**Kick-off: driverless counterbalanced forklift, 2 t**

A warehouse operator wants to move pallets between dock and rack at night without drivers. It will run the trucks itself and pay for repairs, so one mechanic with ordinary tools must be able to change whatever wears. We plan 200 trucks a year.

**Work**
- Lift 2,000 kg, centred 500 mm from the fork face, by 3,000 mm.
- Pallets are 1,000 x 1,200 mm, entered from either side. Attachments on site fit an ISO 2328 class 2A carriage.
- Travel at 1.5 m/s. Lift at 150 mm/s empty and 100 mm/s laden.
- Lean the load back at least 3° and forward at least 1°.
- Run 7 h between charges, at six pallets an hour over 50 m.

**Site**
- Indoors, dry concrete, slopes up to 3 %.
- Doorways allow 2,600 mm of height and 1,300 mm of width. The lowest ceiling over a raised truck is 4,400 mm.
- Length with forks at most 3,300 mm; turning radius at most 1,900 mm.
- Truck and load together at most 6,000 kg, for the floor.
- Charging stations give 24 V and 100 A. They meet the truck's left side 600 mm above the floor, with two poles 64 mm apart and a pilot contact between them.

**Safety**
- ISO 3691-4 applies. People walk in the same aisles.
- A laden truck must stop within 2 m from full speed, also when power fails.

**Money and making**
- Factory cost: 48,000 euros a truck. Tooling: 60,000 euros for the whole product.
- We are a plate and welding shop with some machining. We have no foundry, and two welders are free for this line.

Please come back with a layout, the reasons for it, and an honest list of what still has to be proved.

**Design reasoning**

**What the load asks of the truck**

The load axle is the tipping line. The fork face stands 130 mm ahead of it, so the load pulls with 2,000 kg x 0.63 m = 1.26 t·m. The floor limit leaves at most 4,000 kg for the truck. I aim for 3,300 kg, with its centre of gravity an estimated 680 mm behind the axle: 2.24 t·m, or 1.8 times the load's moment.

**1. Three wheels, one of them driven**

A steered drive wheel sits under the nose, 1,300 mm behind two load wheels at the mast foot. Driving the load wheels would give more grip, but needs two motors and gearboxes beside wheel pockets only 105 mm wide. One drive serves the cost aim. With ±90° of steering the truck turns about the middle of its load axle, and the nose corner sweeps about 1,700 mm.

The price is grip. Laden, the drive wheel carries (2.24 - 1.26) / 1.3 = 0.75 t.

- Slope: 5,300 kg on 3 % needs 1.56 kN, plus about 1.04 kN of rolling resistance. The drive gives 195 N m / 0.125 m = 1.56 kN continuously and 4 kN at its peak.
- Stop: a spring-applied 16 N m brake acts through 28.4:1, giving 454 N m or 3.6 kN at the tread. At 1.5 m/s, 5,300 kg holds 6.0 kJ and stops in about 1.7 m on the level, with rolling resistance left out. Down a 3 % slope that resistance has to help: 3.6 - 1.56 + 1.04 = 3.1 kN is left, for 1.9 m plus the way run before the brake closes.
- Steering on the spot is hardest unladen: 2.24 / 1.3 = 1.72 t, or 16.9 kN, on an 80 mm tread needs about 0.6 x 16.9 kN x 80 mm / √8 = 287 N m. The servo's 60 N m through 96/18 teeth gives 320 N m, of which I count on 300 after losses.

Each load wheel carries about 22 kN; it is rated at 2,800 kg. Its 45 mm C45 axle rests in plates on both sides. Even with the load at the middle of a 130 mm span, it sees 81 MPa.

**2. Ballast from cut plate**

Ten S235 slabs weigh about 1,340 kg and supply 1.2 t·m. Without them the truck would tip. A cast counterweight needs a pattern and an outside foundry, and iron takes about 9 % more room than steel. Flame-cut slabs need no tool and bolt in after painting.

**3. A mast that passes the door**

A single-stage mast for 3 m of lift would not pass a 2,600 mm doorway. Three stages add rails and rollers that nobody needs here. Two stages close to 2,031 mm over the rod bolts.

- Two 50 mm cylinders stand outside the rails and push the inner mast 1,500 mm. Chains double this at the forks. One central cylinder would load the lower tie in the middle of its span; beside the rails, short feet lead the thrust into their webs.
- Lifting force: 2 x (2,000 + 236) + 230 kg, with estimated mast masses, is 46.1 kN. Over 3,927 mm² that is 11.7 MPa; the power pack gives 13.2.
- Flow: 75 mm/s needs 17.7 l/min of the pack's 18.
- Each rod's end floats 3 mm each way in the head plate on a spherical washer, so the cylinders guide nothing.
- The carriage rollers are 420 mm apart: 19.6 kN x 732 / 420 / 2 = 17 kN each from the payload, about 18 with the carriage.
- The rails are channels 129 mm deep with 20 mm walls, in 16MnCr5, left unhardened for welding. An 18 kN roller of 88.4 mm diameter presses on the track with about 760 MPa. How the track wears is to be tested.

**4. Tilting from the foot**

A mast hinged at its foot would need its cylinder higher up, on a bracket of its own; low down, the 20 mm floor plate takes the thrust. So two 50 mm trunnions carry the mast 934 mm above the floor, in spherical bearings that accept weld distortion. One 63 mm cylinder pushes the foot on a 764 mm lever. At 13.2 MPa it gives 41 kN, or 31 kN m. The payload takes 19.6 kN x 0.84 m = 16.5 kN m, which leaves room for the mast's own weight and lean. The piston stops at 4.4° back and 2.3° forward.

**5. Forks and carriage**

The carriage follows class 2A: 407 mm high with a 16 mm lip. A centre notch, 16 mm wide and milled along with those for the forks, keeps an attachment from sliding along the top bar. Blades are 122 x 45 x 1,000 mm. At 1,220 mm they would support a 1,200 mm pallet over its full depth, but under a pallet 1,000 mm deep the tips would stand out by 220 mm, and could push or lift the load behind. At the heel, 9.8 kN x 500 mm / 41,200 mm³ = 119 MPa. A threefold proof load gives 357 MPa, where S355 would yield, so the forks are tempered 42CrMo4. The backrest ends at 944 mm, and so rises to 3,944 mm.

**6. Seeing people and finding the way**

Two scanners guard the nose corners. A third looks out 120 mm above the floor, between the rails. Going forks first with the forks less than 300 mm up, the truck creeps. The navigation lidar stands on a post, above the closed mast but under the door height. A safety controller takes the torque off the drives and cuts brake, contactor and valves.

**7. Power, cables and hoses**

A 24 V, 200 Ah battery holds 4.8 kWh, or 686 W over 7 h. The electronics, brake and valves take up to 11 A, or 264 W, of this. Whether the stated work stays below the rest is to be tested. Three cables run side by side over a pulley in the mast head to the carriage. One hose feeds a manifold on the mast; steel pipes lead on to a burst valve at each lift cylinder. Two hoses feed the tilt cylinder.

**Making**

- Frame, ties and brackets: S355 and S235 plate, laser or flame cut, bent and welded. Bearing seats are machined.
- Rails: sawn and drilled, the outer ones milled at the top. Carriage bars: sawn and milled. Forks: flame cut, milled and tempered.
- Pins, axles, sheaves and sleeves: turned. Steering gears: hobbed.
- Covers: vacuum-formed ABS, 3.2 mm. Injection tools of this size would use up the tooling budget. Small cover lugs are printed in PA12.
- Bought: motors, wheel gearbox, slewing ring, load wheels, rollers, chains, cylinders, power pack, battery, controllers and sensors.

**Assembly**

1. Weld and paint the chassis; bolt in the ballast.
2. Fit the third scanner, load wheels, electrical panel and power pack.
3. Build the drive unit on its plate, lower it in and fit eight M12 screws.
4. Build the mast with cylinders, carriage and chains; set the side play with shims.
5. Crane the mast onto the chassis, bolt its two blocks and pin the tilt cylinder.
6. Fit bumper, corner scanners, post, forks and backrest.
7. Hoist in the battery, lay the harness and close the covers.

For service, the side doors lift off without tools, and the battery isolator is behind the right one. Two screws release a load axle, which has jacking threads. The drive unit lifts out upwards.

**Check against the brief**

The model that follows doesn't yet have the speed limit on descents and the weighing of loads that are called for below. This holds up its release.

- Payload and 3,000 mm lift: stroke met, 2 x 1,500 mm. The payload needs 11.7 of 13.2 MPa before friction and line losses, which have to be worked out. Stability, especially sideways with the mast raised, is to be tested.
- Travel 1.5 m/s: met by calculation, 3,300 rpm / 28.4 x 0.785 m = 1.52 m/s. Missed down slopes with a load; the operator has yet to be asked whether 1 m/s will do there.
- Lift at 100 mm/s laden: enough flow, 11.8 of 18 l/min, once the pressure is shown. At 150 mm/s empty the pump has only 2 % of flow to spare; to be tested, and a larger one fitted if it fails.
- Tilt: met, 4.4° and 2.3° at the stops.
- Height 2,292 of 2,600 mm, width 1,145 of 1,300 mm, length 2,771 of 3,300 mm: met. A pallet carried crosswise, 1,200 mm wide, leaves 50 mm a side in a doorway; whether the truck steers that closely has to be worked out.
- Raised height 3,960 of 4,400 mm with the mast leaned fully back, and turning radius 1,700 of 1,900 mm: met.
- Truck and load 5,300 of 6,000 kg: met by estimate.
- Charging interface: met, 600 mm up with poles 64 mm apart. Carriage: height and lip of class 2A met. The size of the centre notch is to be checked against ISO 2328, and the fit of the attachments is to be tested.
- 3 % slope: enough force, but only at the motor's short-time peak; its heating has to be worked out and tested.
- 2 m stop: 1.7 m on the level; to be tested, together with the grip of the lightly loaded drive wheel. That takes a friction of 3.6 / 7.4 = 0.49, and more forks first, as braking unloads the wheel; if it slips, the load wheels need brakes. Missed on a 3 % descent, where even with rolling resistance the 1.9 m leave no margin for the brake to close. On descents the safety controller must hold the laden truck to 1 m/s: 2.65 kJ / (3.6 - 1.56) kN = 1.3 m, which leaves 0.7 m for the brake to close. This costs some time, and how the truck reliably senses slope and load has to be worked out.
- 7 h running: to be tested, after an energy balance; a larger battery may be needed.
- Repair by one mechanic with ordinary tools: to be tested. The drive unit, the mast and the battery come out only with a hoist. Does the operator's workshop have one that a single mechanic can use?
- ISO 3691-4: to be tested, after a risk assessment, above all of creeping while the low carriage blinds the third scanner.
- Cost and tooling: not costed. One drive, cut ballast and formed covers serve them. Whether two welders manage 200 trucks a year has to be worked out from the welding hours.

Weak spots:

- The mast rises with the first movement of the forks; there is no free lift.
- Roller pressure may wear the tracks. If the test shows it, they need harder strips.
- The anti-tip feet clear the floor by only 18 mm. The operator has to say whether any sill is higher.
- Under a pallet 1,200 mm deep, the blades end 200 mm short of the far edge; how it bears the overhang is to be tested.
- On a pallet 1,200 mm deep, an even load is centred 600 mm out. The same tipping moment then allows 1.26 / 0.73 = 1.7 t. The truck must weigh each load by its lift pressure, and set a heavier one on such a pallet down again before it drives off; whether the operator has such loads, which would need more ballast, is to be asked. The pallet camera can tell it the depth, as a pallet 1,200 mm deep shows a face 1,000 mm wide. How closely the pressure gives the weight is to be tested.

design.py (build123d, millimetres) builds the pieces and their assembly, and ends with product, the parts list, where each made piece names the folder of its shop programs. Its other words: bodies: what moves as one, the first standing still; joins: how the copies of a body hold; joints: a tree, each at 0 in the pose drawn; stops: copies that meet at the end of a range; loops: pins that close a linkage; couples: gears, screws, belts and cables; rolls: how it runs on the floor; cables: drawn only; order: each copy with the way it comes from, and how far; show: about six seconds of the product at work; along: threaded on before the wire is fixed; carries: the load of its use; yearly: how many are made in a year; spec: the ratings, loads, sizes and flows of such a product; drives: what moves each axis; tools: tool points with their payload. Part 1 of 6:

FILE: design.py
"""Autonomous counterbalanced stacker, 2 t. The origin is on the floor under the load axle; the forks point to +y."""

import functools
import math
from bisect import bisect
from itertools import accumulate

from build123d import *


# ---------------------------------------------------------------- chassis
HALF_W, WALL_T = 475, 6
WALL_IN = HALF_W - WALL_T
FLOOR_Z, FLOOR_T, FLOOR_X, FLOOR_NOSE, FLOOR_FRONT = 70, 20, 532, -1558, -280
DECK_Z = FLOOR_Z + FLOOR_T
WHEELBASE, AXLE_Z, AXLE_D = 1300, 115, 45
AXLE_SEAT, AXLE_LEAD = AXLE_D + 0.3, 1  # the axle stands still, and the truck's weight keeps it against the top of both seats
LEG_X, LEG_T, LEG_TOP = 380, 35, 241
LEG_OUT = LEG_X + LEG_T
LEG_TOOLING = [(y, 150) for y in (-190, -400, -900)]
CHEEK_TOP, CHEEK_FRONT, CHEEK_ROOT, KNEE_Z = 888, -142, -152, 268  # the lift cylinders' feet stay about 10 clear of root and knee at the forward stop of the tilt
CROSS_Y, CROSS_T, CROSS_TOP, CROSS_WINDOW_X = -318, 20, 789, 248
CROSS_LAP, CROSS_LAP_Z = 25, 568  # above this height the cross plate widens, and lies on the cheeks' rear edges
FRONT_Y, FRONT_TOP = -583, 1034
BULKHEAD_Y, BULKHEAD_T, SHELF_Z, SHELF_T = -1020, 20, 1090, 20
BULKHEAD_BACK, SHELF_TOP = BULKHEAD_Y - BULKHEAD_T, SHELF_Z + SHELF_T
SHELF_BACK, BACKING_Z = -1135, 1010  # the shelf and a plate under each of its ends back the lifting eyes
BEAM_T, BEAM_BACK, SILL_Z = 20, -1345, 212
GUARD_X, GUARD_T, HOOD_T, HOOD_BACK, HOOD_TOP = 520, 15, 12, -132, 250
SKIRT_T, SKIRT_TOP, SKIRT_END, SKIRT_CORNER = 10, 412, -1215, 50
NOSE_Y, NOSE_R, NOSE_TURN, CHEEK_DRAFT = -1505, 2200, 8.7, 3
WALL_EDGE = [(-1229, 363), (-1172, 580, 700), (-1302, 935, 250), (-1262, 1118, 135), (-900, 1106, 2400), (FRONT_Y, 1036)]  # y, z, radius
DOOR_Y, DOOR_Z, DOOR_W, DOOR_H, DOOR_GAP = -860, 250, 272, 667, 1
LATCH_Z, LATCH_W, LATCH_H = 857, 84, 120
STOP_AT, GRILLE_AT, COVER_SCREW_AT = (-1205, 990), (-1156, 889), (-603, 1016)  # y, z
GRILLE_SCREWS = [(GRILLE_AT[0] + s * 41, GRILLE_AT[1] - s * 41) for s in (1, -1)]
CHARGE_AT, CHARGE_HOLE, CHARGE_T = (-1115, 600), (-436, 600), 14
CHARGE_SCREWS = [(CHARGE_AT[0] + a, CHARGE_AT[1] + b) for a in (-40, 40) for b in (-65, 65)]
WAY_X, WAY_BOTTOM, WAY_TOP = 425, 1008, 1062  # for cables and hoses through the bulkhead
WINDOW_Z, WINDOW_D, WINDOWS = 960, 32, (-90, -45, 0, 160, 100)  # in the front wall, for two tilt hoses, the lift hose, the mast's cables and the rear scanner's
REAR_SCANNER_AT, REAR_SCANNER_HOLE = (WINDOWS[4], -383), 62  # it stands over the floor plate, and looks out through the cross plate and under the lower tie
SCAN_Z, SCAN_DROP, SCAN_SLOT_H, SCAN_SLOT_X = 120, 33, 32, 140  # its scan plane: over the floor and under its flange; the slot in the cross plate
LEVEL_T, LEVEL_STUDS, LEVEL_STUD_L, LEVEL_NUT_H = 5, [(46, -28), (-46, -28), (0, -120)], 100, 6.8  # nuts on three studs set the scan plane level
LEVEL_TOP, LEVEL_AT = SCAN_Z + SCAN_DROP, [(REAR_SCANNER_AT[0] + x, REAR_SCANNER_AT[1] + y) for x, y in LEVEL_STUDS]
BUSH_HOLE, SCANNER_LEAD_Z = 16, 195
EYE_Y, EYE_Z, EYE_T = -1100, 1190, 20  # the truck hangs in four legs: two from the eyes, and two through the windows of the cross plate
FOOT_AT, FOOT_Z = (395, -1412), 18
BUMPER_X, BUMPER_NOSE, BUMPER_R, BUMPER_END, BUMPER_T = 550, -1618, 125, -240, 6
RAIL_T, RAIL_H, EDGE_DEEP, EDGE_HOLE = 5, 25, 17.5, (-160, -1482)
LEDGE_X, LEDGE_Y, LEDGE_L, LEDGE_W, LEDGE_WALL, LEDGE_PITCH = 512, -800, 1160, 30, 3, 470
LEDGE_SCREWS = [(s * LEDGE_X, LEDGE_Y + k * LEDGE_PITCH) for s in (1, -1) for k in (-1, 0, 1)]
NOSE_SCREWS = [(s * x, -1532) for s in (1, -1) for x in (185, 213)]
BUMPER_SCREWS = LEDGE_SCREWS + NOSE_SCREWS
CORNER_SENSOR_OUT, CORNER_GUARD_Z, EAR_AT, EAR_Z, SCANNER_HALF, SCANNER_ROWS = 120, 240, 39, 222, 34, (88, 115)
BRACKET_T, BRACKET_BACK, WING_Z, BRACKET_HOLES = 3, -41, (76, 128), [(-54, s * 22) for s in (1, -1)]

# ballast and battery
TAIL_SLAB_T, TAIL_SLABS, TAIL_RODS = 100, 4, [(310, -1390), (400, -1200)]
BED_SLAB_T, BED_BOLTS = 150, [(s * 345, -760) for s in (1, -1)] + [(s * 345, -965) for s in (1, -1)]
WALL_SLAB_T, WALL_SLAB_TOP, WALL_SLAB_BOLTS = 120, 900, [(s * 300, z) for s in (1, -1) for z in (340, 800)]
BATTERY_W, BATTERY_D, BATTERY_H = 600, 240, 400
BATTERY_Z = DECK_Z + BED_SLAB_T
ISOLATOR_AT, ISOLATOR_HOLES = (400, 790), [(30, 30), (-30, -30)]  # on the bulkhead, behind the right door
BATTERY_SCREWS = [(s * 315, DOOR_Y + t * 55) for s in (1, -1) for t in (1, -1)]

# ---------------------------------------------------------------- covers
HOOD_AT = Location((0, -1108, 1175), (-8, 0, 0))  # its XZ plane is the seam between the two covers
COVER_T, COVER_GAP = 3.2, 3
NOSE_BOTTOM, TOP_BOTTOM = -818, -60
TOP_DRAFT = 1.5  # the top cover's sides lean in to leave the tool
# stations: y and z of the foot, lean from nose (0) over top (90) to mast (180), shoulder and middle height, corner radius, depth of the trough
HOOD = [(-1120, 300, 0, 360, 394, 55, 0), (-1120, 490, 0, 354, 387, 55, 0), (-1120, 650, 0, 344, 375, 55, 0), (-1120, 800, 0, 330, 359, 56, 0),
        (-1118, 900, 4, 318, 343, 58, 0), (-1114, 950, 14, 310, 331, 62, 1), (-1108, 975, 28, 301, 315, 68, 6), (-1100, 985, 45, 272, 281, 74, 14),
        (-1090, 985, 64, 234, 238, 78, 22), (-1075, 985, 84, 216, 218, 78, 23), (-1000, 985, 92, 206, 208, 78, 28), (-900, 985, 96, 194, 196, 76, 34),
        (-800, 985, 99, 177, 179, 72, 30), (-715, 985, 106, 159, 161, 68, 24), (-690, 980, 124, 148, 149, 62, 12), (-680, 970, 146, 122, 122, 54, 2),
        (-676, 955, 170, 104, 104, 48, 0)]
TROUGH_X = (255, 345)
FACE = Plane((0, -1462, 860), x_dir=(1, 0, 0), z_dir=(0, -1, 0.2))
POCKET = ((336, 212), (226, -78), 85, 3, 15, 26)  # upper and lower corner, lower radius, depth of rim and floor, width of the wall
CREASE = ((366, 246), (196, -222), 90, 0, 3, 9)
RECESS_EDGE = 7  # degrees at which a recess runs out into the skin
STRIP = [(380, -214), (424, -214), (447, -88), (397, -88)]  # the light strip, seen from the nose
STRIP_LED = (408, -165)
LUG_X, LUG_Y, REST_X, REST_Y = 240, -1070, 340, -1055
PANEL_X, PANEL_Y, PANEL_Z = (-226, 125), (-1103, -1012), 1160
PANEL_SCREWS = [(-90, -1035), (110, -1035)]
ANTENNAS, START_AT, RESET_AT, SERVICE_AT = [(-139, -1062), (-113, -1062)], (-172, -1066), (-208, -1066), (82, -1082)

# ---------------------------------------------------------------- mast
MAST_H, LIFT = 2020, 3000
STROKE = LIFT // 2
RAIL_DEEP, RAIL_WIDE, RAIL_WALL, RAIL_BACK, RAIL_Z = 129, 50, 20, -125, 55
RAIL_Y, RAIL_FRONT = RAIL_BACK + RAIL_DEEP / 2, RAIL_BACK + RAIL_DEEP
OUTER_X, INNER_X, OUTER_TOP = 345, 290, 1990
HEAD_T, BAND_T, BAND_Z, BAND_X, HEAD_BACK = 25, 8, 1923, 408, -251
HEAD_Z = MAST_H - HEAD_T
HEAD_PATH = [(-BAND_X, -25), (-BAND_X, -208, 38), (-253, HEAD_BACK, 24), (253, HEAD_BACK, 24), (BAND_X, -208, 38), (BAND_X, -25)]
UPPER_TIE_Z, UPPER_TIE_T, MID_TIE_Z, MID_TIE_T, LOWER_TIE_Z, LOWER_TIE_T = 1692, 30, 1022, 25, 140, 60
UPPER_TIE_TOP, MID_TIE_TOP, LOWER_TIE_TOP = UPPER_TIE_Z + UPPER_TIE_T, MID_TIE_Z + MID_TIE_T, LOWER_TIE_Z + LOWER_TIE_T
LOWER_TIE_BACK, HORN_OUT, HORN_Y = -205, 27, -55  # the tie lies in line with the tilt cylinder, and a horn at each end runs along the rail's web
GUSSET_Y, GUSSET_T, LAMP_SCREW_AT = -238, 8, (270, 1752)
TIE_EDGE_X, WIDTH_LAMP_Y = 385, -190  # the upper tie's edge carries a width lamp and a strap
LAMP_LEAD_AT, LAMP_CLIP_X = (356, -160), 324
TRUNNION_Y, TRUNNION_Z, TRUNNION_D, TRUNNION_X = -211, 934, 50, 350
BLOCK_W, BLOCK_L, BLOCK_H, BLOCK_BOLT, BLOCK_MOUTH = 60, 138, 98, 52, 55
PIVOT_D, PIVOT_BALL, PIVOT_INNER_W, PIVOT_OUTER_W = 75, 66, 35, 28  # ISO 12240-1 spherical plain bearing GE 50
PIVOT_SEAT, PIVOT_RELIEF, PIVOT_LEAD = 32, (64, 38), 0.8  # depth of its seat; diameter and depth of the room for its ball
PIVOT_X = LEG_OUT - BLOCK_W + PIVOT_SEAT - PIVOT_OUTER_W / 2
SHIM_T, ROLLER_SHIM_T = 2.5, 1.5  # a pack of DIN 988 rings, from none to twice as thick, sets the side play of each trunnion and roller after welding
DOWEL_D, DOWEL_L, DOWEL_DEEP, DOWEL_AT = 12, 28, 16, 26  # one takes the pull of the mast off the block's bolts, and the other keeps the block square
DOWEL_SLOT_L, DOWEL_SLOT_W, DOWEL_SEAT = 14, 12.1, DOWEL_L - DOWEL_DEEP + 1  # the block takes its second dowel in a slot that points at the first
RAM_X, RAM_Y, RAM_Z, RAM_D, RAM_BORE, RAM_ROD, RAM_PORT = 377, -82, 305, 60, 50, 40, 22
RAM_FOOT_T, RIB_T, RIB_OUT = 20, 25, 30
STRAP_T, STRAP_R, STRAP_FLANK, STRAP_BOLT, STRAP_HALF, SADDLE_HALF = 3, 32, 60, 48, 60, 34  # a strap holds each barrel against the rail's web
LINER_T = 2.3  # rubber round the barrel, which strap and web squeeze to 2
ROD_SPIGOT, ROD_HOLE, ROD_PLAY = 20, 26, 0.5  # each rod's end floats 3 each way in the head plate, and its bolt leaves it this play
BALL_R, BALL_D, BALL_H, BALL_SEAT_H, BALL_SET_H = 27, 36, 6.3, 7.5, 11  # DIN 6319 spherical washer and seat for M20
TILT_Z, TILT_FOOT_Y, TILT_ROD_Y, TILT_CLOSED, TILT_PIN_D, LUG_T, LUG_GAP = 170, -540, -234, 275, 25, 15, 31
TILT_D, TILT_BORE, TILT_ROD, TILT_STROKE = 75, 63, 36, (-31, 59)  # the piston stops the mast at 2.3 degrees forward and 4.4 back
ROLLER_D, ROLLER_W, STUB_D, STUB_COLLAR, STUB_SPIGOT = 88.4, 30, 45, 1.5, 35  # rollers are sold in graded sizes and picked to suit the rail
CARRIAGE_ROLLERS = (80, 500)  # 18 kN on each at rated load, 760 MPa on the track
FOOT_ROLLER_Z, TOP_ROLLER_Z, TOP_ROLLER_Y = 85, 1945, -34.5  # one pair at the inner mast's foot and one at the outer mast's top, 360 apart at full lift
WING_W, WING_T, WING_Y, WING_FROM = 30, 20, -89, 340  # the top rollers' track on each inner rail
GATE_Z = 1780  # the outer rails' front flanges end here, below the top rollers, and the foot rollers go in through the gap
PAD_D, PAD_T, PAD_PEG, PAD_X, PAD_Z = 24, 5.7, 12, 310, 1890  # a pad behind each wing keeps it at the top roller
PLUG_D, PLUG_T, PLUG_PEG, PEG_L, PEG_TIGHT = 54, 4.6, 20, 14, 0.04  # a bronze plug in each stub takes the side thrust against the facing web
CHAIN_X, CHAIN_PITCH, CHAIN_R, CHAIN_START, CHAIN_END = 212, 19.05, 58, 1790, 240  # ISO 4347 leaf chain BL644
LEAF_T, LEAF_H, CHAIN_PIN_D, CHAIN_W, END_LINKS, STACK_D = 3.3, 18, 7.94, 30.8, 5, 15
SHEAVE_Y, SHEAVE_Z, SHEAVE_R, SHEAVE_ARM_X, SHEAVE_ARM_T, SHEAVE_PIN_D = -160, 1905, 65, 240, 25, 35
SHEAVE_W, SHEAVE_FLANGE, SHEAVE_SHOULDER = 43, 5, 8  # ISO 4347 asks 1.05 x the chain's width between the flanges
KEEPER_W, KEEPER_L, KEEPER_T = 40, 80, 20  # it keeps a slack chain between the flanges
CHAIN_BACK, CHAIN_FRONT = SHEAVE_Y - CHAIN_R, SHEAVE_Y + CHAIN_R
PULLEY_X, PULLEY_Y, PULLEY_Z, PULLEY_R, PULLEY_W, PULLEY_ARM_T = 160, -182, 1885, 78, 44, 15
PULLEY_ARM_X, PULLEY_GRIP = PULLEY_X - PULLEY_W / 2 - 0.5 - PULLEY_ARM_T, PULLEY_ARM_T + PULLEY_W + 1
PIPE_D, PIPE_WALL, PIPE_X, PIPE_Y, PIPE_BEND, PORT_X = 12, 1.5, 421, -205, 24, 55
CLAMP_X, CLAMP_PAD_T, CLAMP_HALF, CLAMP_BOLT = 322, 20, 13.5, 10  # DIN 3015 pipe clamps
PIPE_Z = MID_TIE_TOP + CLAMP_PAD_T + CLAMP_HALF
MANIFOLD_L, MANIFOLD_W, MANIFOLD_H, MANIFOLD_Y, SPANNER_ROOM = 170, 60, 45, -215, 35  # it hangs under the tie, so that its union nuts lie open
MANIFOLD_TOP = MID_TIE_Z - SPANNER_ROOM
GALLERY_Z = MANIFOLD_TOP - 27
INLET_AT = (0, MANIFOLD_Y - MANIFOLD_W / 2, GALLERY_Z)
GALLERY_AT, GALLERY_L = (MANIFOLD_L / 2, PIPE_Y, GALLERY_Z), MANIFOLD_L / 2 + PORT_X + 4
PORT_D, PORT_PITCH, PORT_THREAD, GALLERY_D, GALLERY_THREAD = 18, 1.5, 16, 16, 14  # ISO 9974 ports
PORT_FACE, GALLERY_FACE, FACE_DEEP = 29, 28, 1  # their sealing faces
MANIFOLD_SCREWS = [(s * 26, -232) for s in (1, -1)]
MAST_BOX_AT, HEIGHT_AT, TILT_SENSOR_AT = (PULLEY_X, -245), (-150, -245), (-252, -245)
CARRIAGE_BOX_AT, EAR_X, EAR_Y, WIRE_Y = (144, -98), 42, 9, 20
WIRE_AT = (HEIGHT_AT[0], HEIGHT_AT[1] + WIRE_Y)

# ---------------------------------------------------------------- carriage and forks: ISO 2328 class 2A
BAR_Y, BAR_T, BAR_HALF, BAR_BOTTOM, BAR_SPAN, LIP_T, LIP_H = 45, 40, 375, 81, 407, 16, 13
BAR_TOP, BAR_FACE = BAR_BOTTOM + BAR_SPAN, BAR_Y + BAR_T
UPPER_BAR_H, LOWER_BAR_H = 138, 100
CARRIER_X, CARRIER_T, CARRIER_BACK, LOBE_R, ANCHOR_BAR_Z, ANCHOR_BAR_T = 205, 30, -80, 28, 150, 30
LOBE_FRONT, LOBE_ROOT_R, SHOULDER_Z = -26, 20, 474  # of the lobe that carries each upper roller
FORK_L, FORK_W, FORK_T, FORK_TOP, SHANK_TOP = 1000, 122, 45, 50, 562  # the tips don't stand out under a pallet 1000 deep
FORK_FACE = BAR_FACE + FORK_T
FORK_TIP = FORK_FACE + FORK_L
TAPER_L, TIP_T, TIP_R, HEEL_R, SHANK_R = 350, 12, 45, 20, 8
POCKET_Y, POCKET_DEEP, POCKET_ROOF, POCKET_R = FORK_TIP - 135, 13, 4, 6  # in the blade's inner edge, for the tip sensor
TIP_SENSOR_Y, TIP_SENSOR_H, TIP_SCREWS = POCKET_Y + 20, 15, (5, 25)
GROOVE_W, GROOVE_DEEP, GROOVE_TOP = 5, 8, 300  # the sensor's cable is potted in a groove along the neutral line of the inner flank
FORK_SPACINGS = (470, 540, 620, 680, 720)
NOTCHES = [(w - FORK_W) / 2 for w in FORK_SPACINGS]
FORK_X = NOTCHES[2]
HOOK_W, LATCH_Y, NOTCH_W, NOTCH_DEEP = 90, 54, 10.4, 9
CENTRE_NOTCH_W = 16  # it keeps an attachment from sliding sideways
HOOK_Z, HOOK_PLAY, HOOK_GAP_W, HOOK_GAP_H, FORK_STOP_Y = BAR_TOP - LIP_H + 1, 0.5, HOOK_W + 6, 30, BAR_Y + 12
FORK_STOPS = [s * x for s in (1, -1) for x in (NOTCHES[0] - HOOK_W / 2 - 8, NOTCHES[-1] + HOOK_W / 2 + 8)]
POST_BLOCK, BACKREST_LEG_T, BACKREST_BOLTS = 40, 10, (359, 536)
BACKREST_X, BACKREST_Y, BACKREST_W, BACKREST_T = 490, 62, 40, 6
BACKREST_BOTTOM, BACKREST_MID, BACKREST_TOP, BACKREST_BARS = 420, 657, 944, (-374, -225, -75, 75, 225, 374)
CAMERA_SCREWS = [(s * 38, 372) for s in (1, -1)]

# ---------------------------------------------------------------- drive and steering
DRIVE_AT = Pos(0, -WHEELBASE, 0)
DRIVE_R, DRIVE_W, LAYSHAFT_X = 125, 80, 100
HELICAL_RATIO, DRIVE_RATIO = 4, 28.4
RING_Z, RING_T, RING_BORE, SLEW_T, SLEW_D = 325, 25, 160, 35, 295
PLATE_Z, PLATE_T, PLATE_X, PLATE_Y = 382, 35, 253, (-175, 160)
PILOT_DEEP, PILOT_LEAD = 5, 0.5  # a recess in the plate centres the slewing ring on the motor's seat
PLATE_TOP = PLATE_Z + PLATE_T
PLATE_BOLTS = [(s * 228, y) for s in (1, -1) for y in (-150, -55, 40, 135)]
DRIVE_CHEEK_T = 50
MODULE, RING_TEETH, PINION_TEETH, BACKLASH = 3, 96, 18, 0.15
PINION_OUT, STEER_ANGLE, FEEDBACK_ANGLE = MODULE * (RING_TEETH + PINION_TEETH) / 2, 210, 150
PINION_Z, PINION_W, PINION_BORE, KEY_W, KEY_TO = 324, 24, 20, 6, 12.8  # the pinions run 4 and 5 under the slewing ring; the drive plate may be 1.7 over its thickness
FEEDBACK_TOP = 347
MOTOR_H, MOTOR_D, MOTOR_SPIGOT = 250, 180, 100
BRAKE_Z, BRAKE_H = PLATE_TOP + MOTOR_H, 57
OUTPUT_X = 10  # each encoder has one plug for its drive and one for the safety controller

# ---------------------------------------------------------------- sensor post
POST_Y, POST_W, POST_WALL, SLEEVE_W, SLEEVE_WALL = -1075, 60, 5, 70, 4
LOWER_POST_TOP, SLEEVE_Z, SLEEVE_TOP, UPPER_POST_Z, POST_TOP, SENSOR_PLATE_T = 1360, 1310, 1710, 1590, 2167, 5
SLEEVE_BACK = POST_Y - POST_W / 2 - 4
POST_ROWS, SLEEVE_ROWS, ROW_X = (1755, 1830, 1855, 1880), (1630, 1680), 17
POST_SCREWS = [(s * 52, POST_Y + t * 30) for s in (1, -1) for t in (1, -1)]
HEAD_BOX = [(-76, -1040, 5), (-76, -1220, 12), (-46, -1250, 12), (46, -1250, 12), (76, -1220, 12), (76, -1040, 5)]
HEAD_BOX_H, HEAD_BOX_SCREWS = 58, [(s * 64, y) for s in (1, -1) for y in (-1056, -1180)]
LIDAR_Y, HANGER_Y, LIDAR_LEAD_Y, SENSOR_LEAD_Z = -1192, -1228, -1120, 2140
POST_WINDOW, POST_WINDOW_R, POST_TAPS = (32, 30), 4, [(s * 9, 2030) for s in (1, -1)]
HANGER_SCREWS, SENSOR_SCREWS = [(s * 20, -1196) for s in (1, -1)], [(s * 20, 2102) for s in (1, -1)]
SCREEN_Z, SCREEN_ARM, VESA = 1385, 34, 100
VESA_HOLES = [(s * VESA / 2, t * VESA / 2) for s in (1, -1) for t in (1, -1)]
SCREEN_ARM_SCREWS = [(0, SCREEN_Z + 12), (0, SCREEN_Z + 48)]
PENDANT_Z, MAGNETS, HOLDER_SCREWS = 1480, [(62, s * 12) for s in (1, -1)], [(POST_Y + s * 13, 1445) for s in (1, -1)]

# ---------------------------------------------------------------- electrical panel and power pack
PANEL_T = 5
BOARD_FACE = BULKHEAD_BACK - PANEL_T
PANEL_SCREW_AT = [(x, z) for x in (-228, 445) for z in (530, 985)]
UNITS = {  # x, z, width, height, depth
    "Pump controller": (-135, 612, 160, 140, 62),
    "Traction controller": (75, 612, 200, 150, 62),
    "Steering controller": (275, 612, 130, 110, 55),
    "Main contactor": (392, 890, 90, 80, 62),
    "Main fuse": (400, 750, 100, 80, 45),
    "Steering fuse": (405, 612, 70, 60, 40),
    "Control fuse": (292, 915, 100, 60, 40),
    "Safety controller": (-130, 770, 190, 100, 68),
    "Converter": (290, 770, 110, 100, 45),
    "Computer": (-120, 915, 190, 120, 55),
    "Network switch": (62, 915, 160, 90, 40),
    "Radio": (192, 915, 90, 80, 36),
}
SOCKETS = {  # signal sockets, each keyed for its own plug
    "Pump controller": ("CAN in", "logic", "torque off", "CAN out"),
    "Traction controller": ("CAN in", "torque off", "encoder", "logic", "CAN out"),
    "Steering controller": ("CAN in", "CAN out", "logic", "torque off", "motor", "encoder"),
    "Main contactor": ("coil and mirror contact",),
    "Safety controller": ("left stop", "reset", "CAN in", "pendant", "right stop", "Ethernet", "supply",
                          "left scanner", "edge", "right scanner", "rear scanner", "contactor", "valves", "brake",
                          "CAN out", "steering angle", "Pump controller", "speed", "Traction controller", "Steering controller"),
    "Converter": ("IO board", "Safety controller", "Computer", "Network switch"),
    "Computer": ("supply", "CAN", "battery", "screen", "pendant", "Ethernet"),
    "Network switch": ("computer", "lidar", "obstacle sensor", "safety controller", "pallet camera", "radio", "supply"),
    "Radio": ("Ethernet", "antenna 2", "antenna 1"),
}
POWER_STUDS = {
    "Pump controller": ("M+", "M-", "B+", "B-"),
    "Traction controller": ("B-", "W", "V", "U", "B+"),
    "Steering controller": ("B-", "B+"),
    "Main contactor": ("in", "out"),
    "Main fuse": ("traction", "pump", "in"),
    "Steering fuse": ("out", "in"),
    "Control fuse": ("logic", "converter", "in"),
    "Converter": ("B-", "B+"),
}
SOCKET_PITCH, POWER_PITCH = 22, 34
IO_AT, IO_W, IO_H, IO_T, IO_HOLE, IO_STANDOFF = (90, 778), 160, 100, 1.6, 3.2, 10
IO_PLUGS = {"supply": (-55, 40), "CAN": (-28, 40), "valve supply": (16, 40), "valves": (48, 40), "mast": (-50, -40), "strips": (-18, -40), "fan": (22, -40), "speaker": (48, -40)}
IO_HOLES = [(a * (IO_W / 2 - 5), b * (IO_H / 2 - 5)) for a in (-1, 0, 1) for b in (-1, 1)]
PACK_X, PACK_Z = -352, 790
PACK_SCREWS = [(PACK_X + s * 90, PACK_Z + t * 40) for s in (1, -1) for t in (1, -1)]

COARSE = {3: 0.5, 4: 0.7, 5: 0.8, 6: 1, 8: 1.25, 10: 1.5, 12: 1.75, 16: 2, 20: 2.5}
CLEAR = {3: 3.4, 4: 4.5, 5: 5.5, 6: 6.6, 8: 9, 10: 11, 12: 13.5, 16: 17.5, 20: 22}
SIDES = (1, -1)
CUT = Mode.SUBTRACT
UP, DOWN, AHEAD, BACK, RIGHT, LEFT = (0, 0, 1), (0, 0, -1), (0, 1, 0), (0, -1, 0), (1, 0, 0), (-1, 0, 0)


# ================================================================ features
def sin(a):
    return math.sin(math.radians(a))


def cos(a):
    return math.cos(math.radians(a))


def tan(a):
    return sin(a) / cos(a)


def circle_of(radius, count, first=0):
    return [(radius * cos(first + 360 * k / count), radius * sin(first + 360 * k / count)) for k in range(count)]


def both_sides(half):
    """A right half, followed by its mirror image run backwards."""
    return [*half, *((-c[0], *c[1:]) for c in reversed(half))]


def bend_at(before, corner, after, radius):
    """Start, middle and end of the arc that rounds a corner."""
    a, b = (before - corner).normalized(), (after - corner).normalized()
    half = a.get_angle(b) / 2
    return corner + a * (radius / tan(half)), corner + (a + b).normalized() * (radius / sin(half) - radius), corner + b * (radius / tan(half))


def rounded(points, radii, closed):
    """Lines through the points, with an arc at each that has a radius."""
    stops = [bend_at(points[k - 1], p, points[(k + 1) % len(points)], r) if r else (p,) for k, (p, r) in enumerate(zip(points, radii))]
    edges = []
    for here, there in zip(stops, stops[1:] + [stops[0] if closed else None]):
        if len(here) == 3:
            edges.append(Edge.make_three_point_arc(*here))
        if there and (there[0] - here[-1]).length > 1e-6:
            edges.append(Edge.make_line(here[-1], there[0]))
    return Wire(edges)


def outline(corners, mode=Mode.ADD):
    """Sketches a polygon of (x, y) or (x, y, corner radius)."""
    add(Face(rounded([Vector(*c[:2]) for c in corners], [c[2] if len(c) > 2 else 0 for c in corners], True)), mode=mode)


def panel(x0, x1, y0, y1, radius=0, mode=Mode.ADD):
    outline([(x0, y0, radius), (x1, y0, radius), (x1, y1, radius), (x0, y1, radius)], mode)


def shifted(corners, by):
    """The path that runs beside another, to its left."""
    points = [Vector(*c[:2]) for c in corners]
    ways = [(b - a).normalized() for a, b in zip(points, points[1:])]
    out = []
    for corner, point, a, b in zip(corners, points, ways[:1] + ways, ways + ways[-1:]):
        moved = point + Vector(-a.Y - b.Y, a.X + b.X) * (by / (1 + a.dot(b)))
        out.append((moved.X, moved.Y, corner[2] - by * math.copysign(1, a.cross(b).Z) if len(corner) > 2 and corner[2] else 0))
    return out


def strip(corners, thickness):
    """Sketches the section of a bent strip that lies left of the path."""
    outline([*corners, *reversed(shifted(corners, thickness))])


def holes(d, points, mode=CUT):
    with Locations(*points):
        Circle(d / 2, mode=mode)


def block(x0, x1, y0, y1, z0, z1, radius=0, about=Axis.Z, mode=Mode.ADD):
    box = Solid.make_box(x1 - x0, y1 - y0, z1 - z0, Plane((x0, y0, z0)))
    add(box.fillet(radius, box.edges().filter_by(about)) if radius else box, mode=mode)


def rod(d, at, way, length, mode=Mode.ADD):
    add(Solid.make_cylinder(d / 2, length, Plane(at, z_dir=way)), mode=mode)


def turned(profile, at=(0, 0, 0), way=UP, mode=Mode.ADD):
    """Revolves a profile of (radius, height) or (radius, height, corner radius)."""
    face = Face(rounded([Vector(p[0], 0, p[1]) for p in profile], [p[2] if len(p) > 2 else 0 for p in profile], True))
    add(Plane(at, z_dir=way) * Solid.revolve(face, 360, Axis.Z), mode=mode)


def hexagon(across, at, way, length, mode=Mode.ADD):
    corners = [Vector(x, y) for x, y in circle_of(across / 2 / cos(30), 6)]
    add(Plane(at, z_dir=way) * Solid.extrude(Face(Wire.make_polygon(corners)), Vector(0, 0, length)), mode=mode)


def drill(d, at, way, depth):
    turned([(0, -1), (d / 2, -1), (d / 2, depth), (0, depth + d / 2 / tan(59))], at, way, CUT)


def tap(d, at, way, depth, pitch=None):
    """A blind tapped hole, drilled three pitches deeper than its thread."""
    pitch = pitch or COARSE[d]
    core, end = (d - pitch) / 2, depth + 3 * pitch
    turned([(0, 0), (d / 2, 0), (d / 2, depth), (core, depth), (core, end), (0, end + core / tan(59))], at, way, CUT)


def ream(d, at, way, depth):
    """A blind reamed hole, drilled a little deeper."""
    core, end = d / 2 - 0.15, depth + 0.5
    turned([(0, 0), (d / 2, 0), (d / 2, depth), (core, depth), (core, end), (0, end + core / tan(59))], at, way, CUT)


def fold(plane, p, q, angle, thickness, radius):
    """Bends the sheet on a plane at its edge p to q (metal to the left), and gives the plane of the flange: x from q to p, y outward."""
    p, q = plane.from_local_coords(p), plane.from_local_coords(q)
    edge = Plane(q, x_dir=p - q, z_dir=plane.z_dir)
    axis = Axis(q + edge.z_dir * (thickness + radius if angle > 0 else -radius), edge.x_dir * math.copysign(1, angle))
    add(Solid.revolve(Face(Wire.make_polygon([q, p, p + edge.z_dir * thickness, q + edge.z_dir * thickness])), abs(angle), axis))
    turn = lambda v: v.rotate(Axis((0, 0, 0), axis.direction), abs(angle))
    return Plane(axis.position + turn(q - axis.position), x_dir=edge.x_dir, z_dir=turn(edge.z_dir))


def mirrored(shape):
    with BuildPart() as part:
        add(shape.mirror(Plane.YZ))
    return part.part


def lengthwise(x):
    """Where a plate that is sketched in y and z stands, from x outward to +x."""
    return Plane.YZ.offset(x).location


def lengthwise_pair(x, thickness):
    return [lengthwise(x), lengthwise(-x - thickness)]


def crosswise(y):
    """Where a plate that is sketched in x and z stands, from y toward the nose."""
    return Plane.XZ.offset(-y).location


def aim(at, way):
    return Plane(at, z_dir=way).location


def aim_pair(x, y, z, way):
    return [aim((s * x, y, z), (s * way[0], way[1], way[2])) for s in SIDES]


def upright(points, z):
    return [Pos(x, y, z) for x, y in points]


# ================================================================ places that follow from the sizes
SKIRT_APEX = NOSE_Y - NOSE_R * (1 / cos(NOSE_TURN) - 1)
SKIRT_X = (WALL_IN - (SKIRT_END - SKIRT_APEX) * tan(CHEEK_DRAFT)) / (1 - tan(NOSE_TURN) * tan(CHEEK_DRAFT))
SKIRT_Y = SKIRT_APEX + SKIRT_X * tan(NOSE_TURN)
SKIRT_PATH = [(-WALL_IN, SKIRT_END), (-SKIRT_X, SKIRT_Y, SKIRT_CORNER), (0, SKIRT_APEX, NOSE_R), (SKIRT_X, SKIRT_Y, SKIRT_CORNER), (WALL_IN, SKIRT_END)]
CORNER_HALF = (90 - NOSE_TURN - CHEEK_DRAFT) / 2
CORNER_X, CORNER_Y = shifted(SKIRT_PATH, SKIRT_CORNER)[3][:2]
CORNERS = [Location((s * CORNER_X, CORNER_Y, 0), (0, 0, -90 + s * (NOSE_TURN + CORNER_HALF))) for s in SIDES]  # x points out of each nose corner
CORNER_SENSORS = [c * Pos(CORNER_SENSOR_OUT, 0, DECK_Z + BUMPER_T) for c in CORNERS]
EARS = [c * Rot(0, 0, s * CORNER_HALF) * aim((SKIRT_CORNER, s * EAR_AT, EAR_Z), RIGHT) for c in CORNERS for s in SIDES]
BRACKET_SCREWS = [c * Pos(x, y, 0) for c in CORNER_SENSORS for x, y in BRACKET_HOLES]
BUMPER_PATH = [(-BUMPER_X, BUMPER_END), (-BUMPER_X, BUMPER_NOSE, BUMPER_R), (BUMPER_X, BUMPER_NOSE, BUMPER_R), (BUMPER_X, BUMPER_END)]
STEER_AT, FEEDBACK_AT = (Rot(0, 0, a) * Pos(PINION_OUT, 0, 0) for a in (STEER_ANGLE, FEEDBACK_ANGLE))
WHEEL_BOLTS, CASE_BOLTS, SLEW_BOLTS = circle_of(36, 5, 90), circle_of(92, 8, 22.5), circle_of(132, 6)
MOTOR_BOLTS, BRAKE_BOLTS, STEER_BOLTS, FEEDBACK_BOLTS = circle_of(103, 4, 45), circle_of(56, 3, 90), circle_of(55, 4, 45), circle_of(34, 2, 90)
ENCODER_BOLTS, CAP_BOLTS, LIDAR_BOLTS = circle_of(36, 2), circle_of(38, 2, 90), [(a * 24, b * 18) for a in SIDES for b in SIDES]
TAPER_SLOPE = math.degrees(math.atan((FORK_T - TIP_T) / TAPER_L))
TIP_SENSOR_AT = Pos(POCKET_DEEP - FORK_W / 2, TIP_SENSOR_Y, FORK_TOP - POCKET_ROOF - TIP_SENSOR_H / 2)  # on the right fork
GROOVE = [(BAR_FACE + FORK_T / 2, GROOVE_TOP), (BAR_FACE + FORK_T / 2, FORK_TOP - FORK_T / 2), (FORK_TIP - TAPER_L, FORK_TOP - FORK_T / 2), (POCKET_Y + POCKET_R, TIP_SENSOR_AT.position.Z)]


def unit_screws(name):
    x, z, w, h = UNITS[name][:4]
    return [(x - s * (w / 2 - 10), z + s * (h / 2 + 7)) for s in SIDES]


def unit_sockets(name):
    """Signal sockets in rows from the top of a unit's front."""
    (_, _, w, h, d), names = UNITS[name], SOCKETS.get(name, ())
    rows = math.ceil(len(names) / (w // SOCKET_PITCH)) or 1
    columns = math.ceil(len(names) / rows)
    return {n: (SOCKET_PITCH * (k % columns - (columns - 1) / 2), h / 2 - 16 - SOCKET_PITCH * (k // columns), d + 8) for k, n in enumerate(names)}


def unit_studs(name):
    """Power studs along the bottom of a unit's front."""
    (_, _, w, h, d), names = UNITS[name], POWER_STUDS.get(name, ())
    return {n: (POWER_PITCH * (k - (len(names) - 1) / 2), 20 - h / 2, d + 14) for k, n in enumerate(names)}


# ================================================================ chassis weldment
def make_floor_plate():
    with BuildPart() as part:
        with BuildSketch():
            outline(both_sides([(FLOOR_X, FLOOR_NOSE, 130), (FLOOR_X, FLOOR_FRONT, 10)]))
            holes(400, [(0, -WHEELBASE)])  # the drive unit swivels here
            panel(EDGE_HOLE[0] - 10, EDGE_HOLE[0] + 10, FLOOR_NOSE - 20, EDGE_HOLE[1] + 10, 8, CUT)  # the safety edge's cable lies in this slot
            holes(8, BUMPER_SCREWS)
            holes(8, LEVEL_AT)
            holes(20, BED_BOLTS + [(s * x, y) for s in SIDES for x, y in (*TAIL_RODS, FOOT_AT)])
        extrude(amount=FLOOR_T)
    return part.part


def axle_seat(thickness):
    """Drilled through guard plate and leg plate in one go, after welding."""
    r = AXLE_SEAT / 2
    turned([(0, 0), (r + AXLE_LEAD, 0), (r, AXLE_LEAD), (r, thickness - AXLE_LEAD), (r + AXLE_LEAD, thickness), (0, thickness)], (0, AXLE_Z, 0), mode=CUT)


def make_leg_plate():
    with BuildPart() as part:
        with BuildSketch():
            outline([(BULKHEAD_Y, DECK_Z), (FLOOR_FRONT + 10, DECK_Z, 10), (-225, 55, 20), (60, 55, 58), (60, 150, 30), (-46, KNEE_Z, 20), (CHEEK_ROOT, KNEE_Z, 22),
                     (CHEEK_FRONT, CHEEK_TOP), (CHEEK_FRONT - BLOCK_L, CHEEK_TOP), (CROSS_Y, 795, 20), (CROSS_Y, LEG_TOP, 35), (BULKHEAD_Y, LEG_TOP)])
            holes(CLEAR[6], LEG_TOOLING)
        extrude(amount=LEG_T)
        axle_seat(LEG_T)
        for s in SIDES:
            tap(16, (TRUNNION_Y + s * BLOCK_BOLT, CHEEK_TOP, LEG_T / 2), BACK, 28)
            ream(DOWEL_D, (TRUNNION_Y + s * DOWEL_AT, CHEEK_TOP, LEG_T / 2), BACK, DOWEL_DEEP)
    return part.part


def make_bulkhead():
    with BuildPart() as part:
        with BuildSketch():
            panel(-WALL_IN, WALL_IN, DECK_Z, SHELF_Z)
            panel(-WAY_X, WAY_X, WAY_BOTTOM, WAY_TOP, 20, CUT)
            holes(6, PANEL_SCREW_AT + [(ISOLATOR_AT[0] + x, ISOLATOR_AT[1] + z) for x, z in ISOLATOR_HOLES])
            holes(10, PACK_SCREWS)
            holes(40, [CHARGE_HOLE])
        extrude(amount=BULKHEAD_T)
    return part.part


def make_post_shelf():
    with BuildPart() as part:
        with BuildSketch():
            panel(-WALL_IN, WALL_IN, SHELF_BACK, BULKHEAD_Y)
            holes(50, [(0, POST_Y)])
            holes(8, POST_SCREWS)
            holes(6, PANEL_SCREWS + [(s * LUG_X, LUG_Y) for s in SIDES])
            holes(24, [SERVICE_AT])
            panel(RESET_AT[0] - 10, ANTENNAS[1][0] + 14, -1078, -1050, 12, CUT)
        extrude(amount=SHELF_T)
    return part.part


def make_drive_cheek():
    with BuildPart() as part:
        with BuildSketch():
            outline([(PLATE_Y[0] - WHEELBASE, DECK_Z), (BULKHEAD_BACK, DECK_Z), (BULKHEAD_BACK, PLATE_Z), (PLATE_Y[0] - WHEELBASE, PLATE_Z)])
        extrude(amount=DRIVE_CHEEK_T)
        for _, y in PLATE_BOLTS[:4]:
            tap(12, (y - WHEELBASE, PLATE_Z, DRIVE_CHEEK_T / 2), BACK, 24)
    return part.part


def make_cross_plate():
    low, high = SCAN_Z - SCAN_SLOT_H / 2, SCAN_Z + SCAN_SLOT_H / 2
    with BuildPart() as part:
        with BuildSketch():
            outline(both_sides([(LEG_X, DECK_Z), (LEG_X, CROSS_LAP_Z, 10), (LEG_X + CROSS_LAP, CROSS_LAP_Z + CROSS_LAP, 10), (LEG_X + CROSS_LAP, CROSS_TOP, 20)]))
            outline([(-60, low, 20), (SCAN_SLOT_X, low, 10), (SCAN_SLOT_X, high, 10), (60, high, 10), (60, 270, 20), (-60, 270, 20)], CUT)  # the tilt cylinder and the rear scanner's beam pass
            for s in SIDES:
                panel(s * CROSS_WINDOW_X - 72, s * CROSS_WINDOW_X + 72, 505, 612, 14, CUT)
        extrude(amount=CROSS_T)
    return part.part


def make_front_wall():
    with BuildPart() as part:
        with BuildSketch():
            outline(both_sides([(LEG_X, DECK_Z), (LEG_X, LEG_TOP), (WALL_IN, LEG_TOP), (WALL_IN, FRONT_TOP)]))
            holes(WINDOW_D, [(x, WINDOW_Z) for x in WINDOWS])
            holes(CLEAR[16], WALL_SLAB_BOLTS)
        extrude(amount=WALL_T)
    return part.part


def side_wall(charging):
    with BuildPart() as part:
        with BuildSketch():
            outline([(WALL_EDGE[0][0], DECK_Z), *WALL_EDGE[:-1], (*WALL_EDGE[-1], 16), (FRONT_Y, DECK_Z)])
            panel(DOOR_Y - DOOR_W / 2, DOOR_Y + DOOR_W / 2, DOOR_Z, DOOR_Z + DOOR_H, 8, CUT)
            holes(22.3, [STOP_AT])
            holes(CLEAR[6], [COVER_SCREW_AT])
            holes(9, [GRILLE_AT])
            holes(4, GRILLE_SCREWS)
            for radius, count, first in ((22, 2, 20), (38, 4, 14)):
                for k in range(count):
                    turns = [360 * k / count + a for a in (first, 180 / count, 360 / count - first)]
                    SlotArc(Edge.make_three_point_arc(*[(GRILLE_AT[0] + radius * cos(a), GRILLE_AT[1] + radius * sin(a)) for a in turns]), 7, mode=CUT)
            if charging:
                holes(6, CHARGE_SCREWS)
                holes(30, [(CHARGE_AT[0], CHARGE_AT[1] + s * 32) for s in SIDES])
                holes(14, [CHARGE_AT])
        extrude(amount=WALL_T)
    return part.part


def make_right_wall():
    return side_wall(False)


def make_left_wall():
    return side_wall(True)


def make_skirt():
    with BuildPart() as part:
        with BuildSketch():
            strip(SKIRT_PATH, SKIRT_T)
        extrude(amount=SKIRT_TOP - DECK_Z)
        for ear in EARS:
            rod(6, ear.position - Vector(0, 0, DECK_Z), -ear.z_axis.direction, SKIRT_T, CUT)
        for corner in CORNERS:
            rod(BUSH_HOLE, corner.position + Vector(0, 0, SCANNER_LEAD_Z - DECK_Z), corner.x_axis.direction, SKIRT_CORNER + 1, CUT)
    return part.part


def make_side_beam():
    with BuildPart() as part:
        with BuildSketch():
            outline([(BEAM_BACK, DECK_Z), (HOOD_BACK, DECK_Z), (HOOD_BACK, 222), (-840, 222, 3600), (BEAM_BACK - 10, 290, 22)])
        extrude(amount=BEAM_T)
    return part.part


def make_sill():
    with BuildPart() as part:
        with BuildSketch():
            panel(0, HALF_W - LEG_OUT, FRONT_Y, HOOD_BACK)
        extrude(amount=WALL_T)
    return part.part


def make_wheel_hood():
    with BuildPart() as part:
        with BuildSketch():
            strip([(0, HOOD_TOP), (HOOD_BACK, HOOD_TOP, 36), (HOOD_BACK, DECK_Z - 3)], HOOD_T)
        extrude(amount=GUARD_X - LEG_OUT)
    return part.part


def make_guard_plate():
    with BuildPart() as part:
        with BuildSketch():
            outline([(HOOD_BACK + 6, DECK_Z - 3), (-70, DECK_Z - 3, 10), (-42, 51, 30), (66, 51, 62), (66, 150, 40), (0, HOOD_TOP - 6, 10), (HOOD_BACK + 6, HOOD_TOP - 6, 30)])
            holes(10, [(y, AXLE_Z + z) for y, z in CAP_BOLTS])
        extrude(amount=GUARD_T)
        axle_seat(GUARD_T)
    return part.part


def make_lifting_eye():
    with BuildPart() as part:
        with BuildSketch():
            outline(both_sides([(23, -157, 12), (23, -62, 60), (35, -22, 60), (35, 35, 34)]))
            holes(32, [(0, 0)])
        extrude(amount=EYE_T)
    return part.part


def make_eye_backing():
    with BuildPart() as part:
        with BuildSketch():
            outline([(BULKHEAD_BACK, BACKING_Z), (BULKHEAD_BACK, SHELF_Z), (SHELF_BACK, SHELF_Z), (SHELF_BACK, BACKING_Z, 15)])
        extrude(amount=EYE_T)
    return part.part


def tilt_lug(corners):
    """Reamed before welding; a pin of the jig holds each pair in line."""
    with BuildPart() as part:
        with BuildSketch():
            outline(corners)
            holes(TILT_PIN_D, [(0, 0)])
        extrude(amount=LUG_T)
    return part.part


def make_floor_lug():  # its toe runs forward under the barrel
    foot = DECK_Z - TILT_Z
    return tilt_lug([(-28, foot), (70, foot), (70, foot + 12), (26, foot + 40, 15), (26, 28, 22), (-28, 28, 22)])


def make_door_stop():
    with BuildPart() as part:
        with BuildSketch():
            panel(-15, 15, DOOR_Z + 40, DOOR_Z + DOOR_H - 20, 3)
        extrude(amount=3)
    return part.part


def make_door():
    with BuildPart() as part:
        with BuildSketch():
            panel(DOOR_GAP - DOOR_W / 2, DOOR_W / 2 - DOOR_GAP, DOOR_Z, DOOR_Z + DOOR_H - DOOR_GAP, 8)
            for s in SIDES:  # two pads on the top edge are dressed to the opening, so that the door doesn't rattle
                panel(s * 90 - 6, s * 90 + 6, DOOR_Z + DOOR_H - 5, DOOR_Z + DOOR_H - DOOR_GAP / 2)
            panel(6 - LATCH_W / 2, LATCH_W / 2 - 6, LATCH_Z + 8 - LATCH_H / 2, LATCH_Z - 22 + LATCH_H / 2, 4, CUT)
        extrude(amount=WALL_T)
    return part.part


def make_door_hook():
    with BuildPart() as part:
        with BuildSketch():
            panel(-90, 90, DOOR_Z - 8, DOOR_Z + 30, 3)
        extrude(amount=3)
    return part.part


def make_door_latch():
    """A flush paddle latch, clipped into the door."""
    with BuildPart() as part:
        block(-LATCH_W / 2, LATCH_W / 2, -LATCH_H / 2, LATCH_H / 2 - 4, 0, 2.5, 8)
        block(6 - LATCH_W / 2, LATCH_W / 2 - 6, 8.2 - LATCH_H / 2, LATCH_H / 2 - 22, -4, 0, 4)
        block(6 - LATCH_W / 2, LATCH_W / 2 - 6, 11 - LATCH_H / 2, LATCH_H / 2 - 22, -20, 0, 4)
        block(-30, 30, -47, 33, -16, 3, 4, mode=CUT)
        block(-28, 28, -22, 33, -16, 3, 3)
        rod(16, (0, 10, 3), UP, 1.5)
        rod(6, (-28, 30, 1.5), RIGHT, 56)  # the paddle's hinge
        block(-1, 1, 5, 15, 0, 5, mode=CUT)
        block(-18, 18, -6, 16, -26, -20)  # the bolt's guide
        block(-14, 14, -6, 16, -24, -20, mode=CUT)
    return part.part


def make_latch_bolt():
    with BuildPart() as part:
        block(-14, 14, -10, LATCH_H / 2 + 14, -24, -20)
        block(-14, 14, -10, -6, -26, -24)
        block(-14, 14, LATCH_H / 2, LATCH_H / 2 + 14, -20, -WALL_T)
    return part.part


# ================================================================ ballast
def make_tail_slab():
    with BuildPart() as part:
        with BuildSketch():
            outline([(PLATE_X + 12, BULKHEAD_BACK - 12, 12), (PLATE_X + 12, -1460, 12), (360, -1452, 12), (438, -1375, 12), (452, BULKHEAD_BACK - 12, 12)])
            holes(CLEAR[20], TAIL_RODS)
        extrude(amount=TAIL_SLAB_T)
    return part.part

def make_bed_slab():
    with BuildPart() as part:
        with BuildSketch():
            panel(12 - LEG_X, LEG_X - 12, BULKHEAD_Y + 12, FRONT_Y - WALL_T - 8, 15)
            holes(CLEAR[20], BED_BOLTS)
        extrude(amount=BED_SLAB_T)
        for x, y in BATTERY_SCREWS:
            tap(10, (x, y, BED_SLAB_T), DOWN, 20)
    return part.part


def make_wall_slab():
    with BuildPart() as part:
        with BuildSketch():
            panel(-452, 452, LEG_TOP, WALL_SLAB_TOP, 15)
        extrude(amount=WALL_SLAB_T)
        for x, z in WALL_SLAB_BOLTS:
            tap(16, (x, z, 0), UP, 30)
    return part.part


# ================================================================ bumper and corner scanners
def make_bumper_deck():
    inside, beam = shifted(SKIRT_PATH, -9)[1:4], HALF_W + BEAM_T + 7
    with BuildPart() as part:
        with BuildSketch():
            outline([*BUMPER_PATH, (BUMPER_X - 15, BUMPER_END), (beam, BUMPER_END - 35), (beam, BEAM_BACK - 14), (inside[2][0] + 6, BEAM_BACK - 14), *reversed(inside),
                     (-inside[2][0] - 6, BEAM_BACK - 14), (-beam, BEAM_BACK - 14), (-beam, BUMPER_END - 35), (15 - BUMPER_X, BUMPER_END)])
            holes(CLEAR[8], BUMPER_SCREWS)
            holes(5, [(p.position.X, p.position.Y) for p in BRACKET_SCREWS])
        extrude(amount=BUMPER_T)
    return part.part


def make_bumper_rail():
    with BuildPart() as part:
        with BuildSketch():
            strip(BUMPER_PATH, -RAIL_T)
        extrude(amount=RAIL_H)
        rod(8, (EDGE_HOLE[0], BUMPER_NOSE, RAIL_H / 2), BACK, RAIL_T, CUT)  # for the safety edge's cable
    return part.part


def make_bumper_ledge():
    """It stiffens the deck along each side beam. Its screws go in through its upper wall, and six small holes drain it."""
    half = LEDGE_W / 2
    with BuildPart() as part:
        add(square_tube(LEDGE_W, LEDGE_WALL, -LEDGE_L / 2, LEDGE_L / 2))
        for k in (-1, 0, 1):
            rod(16, (0, half, k * LEDGE_PITCH), BACK, LEDGE_WALL, CUT)
            rod(CLEAR[8], (0, -half, k * LEDGE_PITCH), AHEAD, LEDGE_WALL, CUT)
        for k in range(-5, 6, 2):
            rod(4, (half, 9 - half, k * LEDGE_PITCH / 5), LEFT, LEDGE_WALL, CUT)
    return part.part


def make_safety_edge():
    line = shifted(BUMPER_PATH, -RAIL_T)
    with BuildPart() as part:
        with BuildSketch(Plane.XZ.offset(-BUMPER_END)):
            outline([(line[0][0], 0), (line[0][0], RAIL_H), (line[0][0] - EDGE_DEEP, RAIL_H, 12), (line[0][0] - EDGE_DEEP, 0, 12)])
        sweep(path=rounded([Vector(*c[:2]) for c in line], [c[2] for c in line], False))
    return part.part


def make_scanner_guard():
    thick, radius = 4, 4
    spot = lambda out, along, s: (out * cos(CORNER_HALF) - along * sin(CORNER_HALF), s * (out * sin(CORNER_HALF) + along * cos(CORNER_HALF)))
    root = SKIRT_CORNER + thick + radius
    half = lambda s: [(CORNER_SENSOR_OUT + 38, s * 40, 8), (100, s * 56, 20), (*spot(root + 18, EAR_AT + 25, s), 6), spot(root, EAR_AT + 25, s), spot(root, EAR_AT - 25, s)]
    with BuildPart() as part:
        with BuildSketch():
            outline([*half(1), (root / cos(CORNER_HALF), 0, root - 4), *reversed(half(-1))])
        extrude(amount=thick)
        for s in SIDES:
            with BuildSketch(fold(Plane.XY, spot(root, EAR_AT + s * 25, s), spot(root, EAR_AT - s * 25, s), -90, thick, radius)):
                outline([(0, 0), (50, 0), (50, 30, 4), (0, 30, 4)])
                holes(CLEAR[6], [(25, CORNER_GUARD_Z - radius - EAR_Z)])
            extrude(amount=thick)
    return part.part


def make_scanner_bracket():
    """Two wings hold the scanner above its optics. Only the back crosses the scan plane, inside the 90 degrees that the scanner doesn't sweep."""
    t, (low, top) = BRACKET_T, WING_Z
    back, half, reach = Plane.YZ.offset(BRACKET_BACK), SCANNER_HALF - t, -BRACKET_BACK - 2 * t  # reach: from a wing's bend to the scanner's axis
    with BuildPart() as part:
        with BuildSketch(back):
            panel(-half, half, 2 * t, top)
            holes(BUSH_HOLE, [(0, SCANNER_LEAD_Z - DECK_Z - BUMPER_T)])
            for s in SIDES:  # bend reliefs
                panel(s * half - t, s * half + t, low - 2 * t, low, mode=CUT)
        extrude(amount=t)
        for s, ends in ((1, (low, top)), (-1, (top, low))):
            height = lambda z: abs(z - ends[1])
            with BuildSketch(fold(back, *((s * half, z) for z in ends), 90, t, t)):
                outline([(0, 0), (top - low, 0), (top - low, reach + 28, 5), (0, reach + 28, 5)])
                holes(CLEAR[5], [(height(z), reach) for z in SCANNER_ROWS])
                panel(height(top) - 6, height(top) + 6, reach - 4, reach + 4, 3, CUT)
            extrude(amount=t)
        with BuildSketch(fold(back, (-half, 2 * t), (half, 2 * t), -90, t, t)):
            outline([(0, 0), (2 * half, 0), (2 * half, 19, 5), (0, 19, 5)])
            holes(CLEAR[5], [(half - y, BRACKET_BACK - t - x) for x, y in BRACKET_HOLES])
        extrude(amount=t)
    return part.part


def make_corner_scanner():
    """It hangs head down: electronics above, the optics' cone and its guard below."""
    with BuildPart() as part:
        block(-31, 31, -SCANNER_HALF, SCANNER_HALF, 76, 134, 5)
        block(-31, 33, -33, 33, 112, 134, 4)
        turned([(0, 34), (23, 34), (27, 60), (30, 60), (30, 76), (0, 76)])
        block(-31, 34, -33, 33, 10, 34, 5)
        block(-31, -22, -20, 20, 34, 76)
        for s in SIDES:
            block(27, 32, s * 11 - 6, s * 11 + 6, 84, 102, 2, Axis.X, CUT)
            for z in SCANNER_ROWS:
                rod(5, (0, s * SCANNER_HALF, z), (0, -s, 0), 10, CUT)
        rod(12, (-31, 0, 99), LEFT, 6)
    return part.part


def make_anti_tip_foot():
    with BuildPart() as part:
        turned([(0, 0), (17, 0), (20, 3), (20, 14), (10, 14), (10, 71), (9, 72), (0, 72)])
    return part.part


# ================================================================ load wheels
WHEEL_W, BEARING_IN, BEARING_6209, WASHER_OUT = 96, 4, (45, 85, 19), 4
SLEEVE_L = WHEEL_W - 2 * (BEARING_IN + BEARING_6209[2])


def make_wheel_centre():
    seat, deep = 42.49, BEARING_IN + BEARING_6209[2]  # 85 K7, for 6209 bearings
    half = [(28.5, deep + 4), (29.5, deep + 3), (38, deep + 3), (38, deep), (seat, deep), (seat, 0), (55, 0), (60, 5), (88, 5), (92, 0), (97, 0)]
    with BuildPart() as part:
        turned([*half, *((r, WHEEL_W - z) for r, z in reversed(half))])
    return part.part


def make_wheel_tread():
    with BuildPart() as part:
        turned([(97, 0), (AXLE_Z, 0, 4), (AXLE_Z, 45, 4), (97, 45)])
    return part.part


def make_wheel_sleeve():  # between the bearings; the hub's waist keeps it on the axis until the axle is in
    half = [(22.75, 1), (23.75, 0), (27.5, 0), (28, 0.5)]
    with BuildPart() as part:
        turned([*half, *((r, SLEEVE_L - z) for r, z in reversed(half))])
    return part.part


def make_wheel_washer():
    """A spacer whose rim lies in the mouth of the hub, so that it goes in with the wheel. Its origin is on the hub's face, and z points inward."""
    with BuildPart() as part:
        turned([(23.75, -WASHER_OUT), (28.5, -WASHER_OUT), (28.5, 0.5), (42.2, 0.5), (42.2, 3), (28.5, 3), (28.5, BEARING_IN), (23.75, BEARING_IN), (22.75, BEARING_IN - 1), (22.75, 1 - WASHER_OUT)])
    return part.part


AXLE_FIT = AXLE_D - 0.03  # f6, in the bearings


def axle_blank():
    reach, r = GUARD_X + GUARD_T - LEG_X - 1, AXLE_FIT / 2
    with BuildPart() as part:
        turned([(0, -reach), (r - 2.5, -reach), (r, 5 - reach), (r, 0), (52, 0), (52, 9), (51, 10), (17, 10), (17, 17), (16, 18), (0, 18)])
    return part.part


def make_load_axle():
    with BuildPart() as part:
        add(axle_blank())
        drill(7, (0, 0, 18), DOWN, 10)
        for x, y in CAP_BOLTS:
            rod(CLEAR[10], (x, y, 0), UP, 10, CUT)
            rod(8, (y, x, 0), UP, 10, CUT)  # jacking threads
    return part.part


# ================================================================ covers, built in the frame HOOD_AT
NOSE_FACE = Plane(HOOD_AT.inverse() * FACE.location)


def station(y, z, lean, shoulder, middle, corner, trough):
    """Points across the hood: up one cheek, round its corner, over the crown and down the other."""
    out, edge = Vector(0, -cos(lean), sin(lean)), HALF_W - corner
    half = [(HALF_W, 0)] + [(edge + corner * cos(a), shoulder - corner + corner * sin(a)) for a in (0, 22, 44, 66, 86)]
    for x in (372, 345, 322, 300, 278, 255, 220, 150, 75, 0):
        f = min(max((TROUGH_X[1] - x) / (TROUGH_X[1] - TROUGH_X[0]), 0), 1)
        half.append((x, middle - (middle - shoulder) * (x / edge) ** 2 - trough * f * f * (3 - 2 * f)))
    return [Vector(x, y, z) + out * h for x, h in half + [(-x, h) for x, h in half[-2::-1]]]
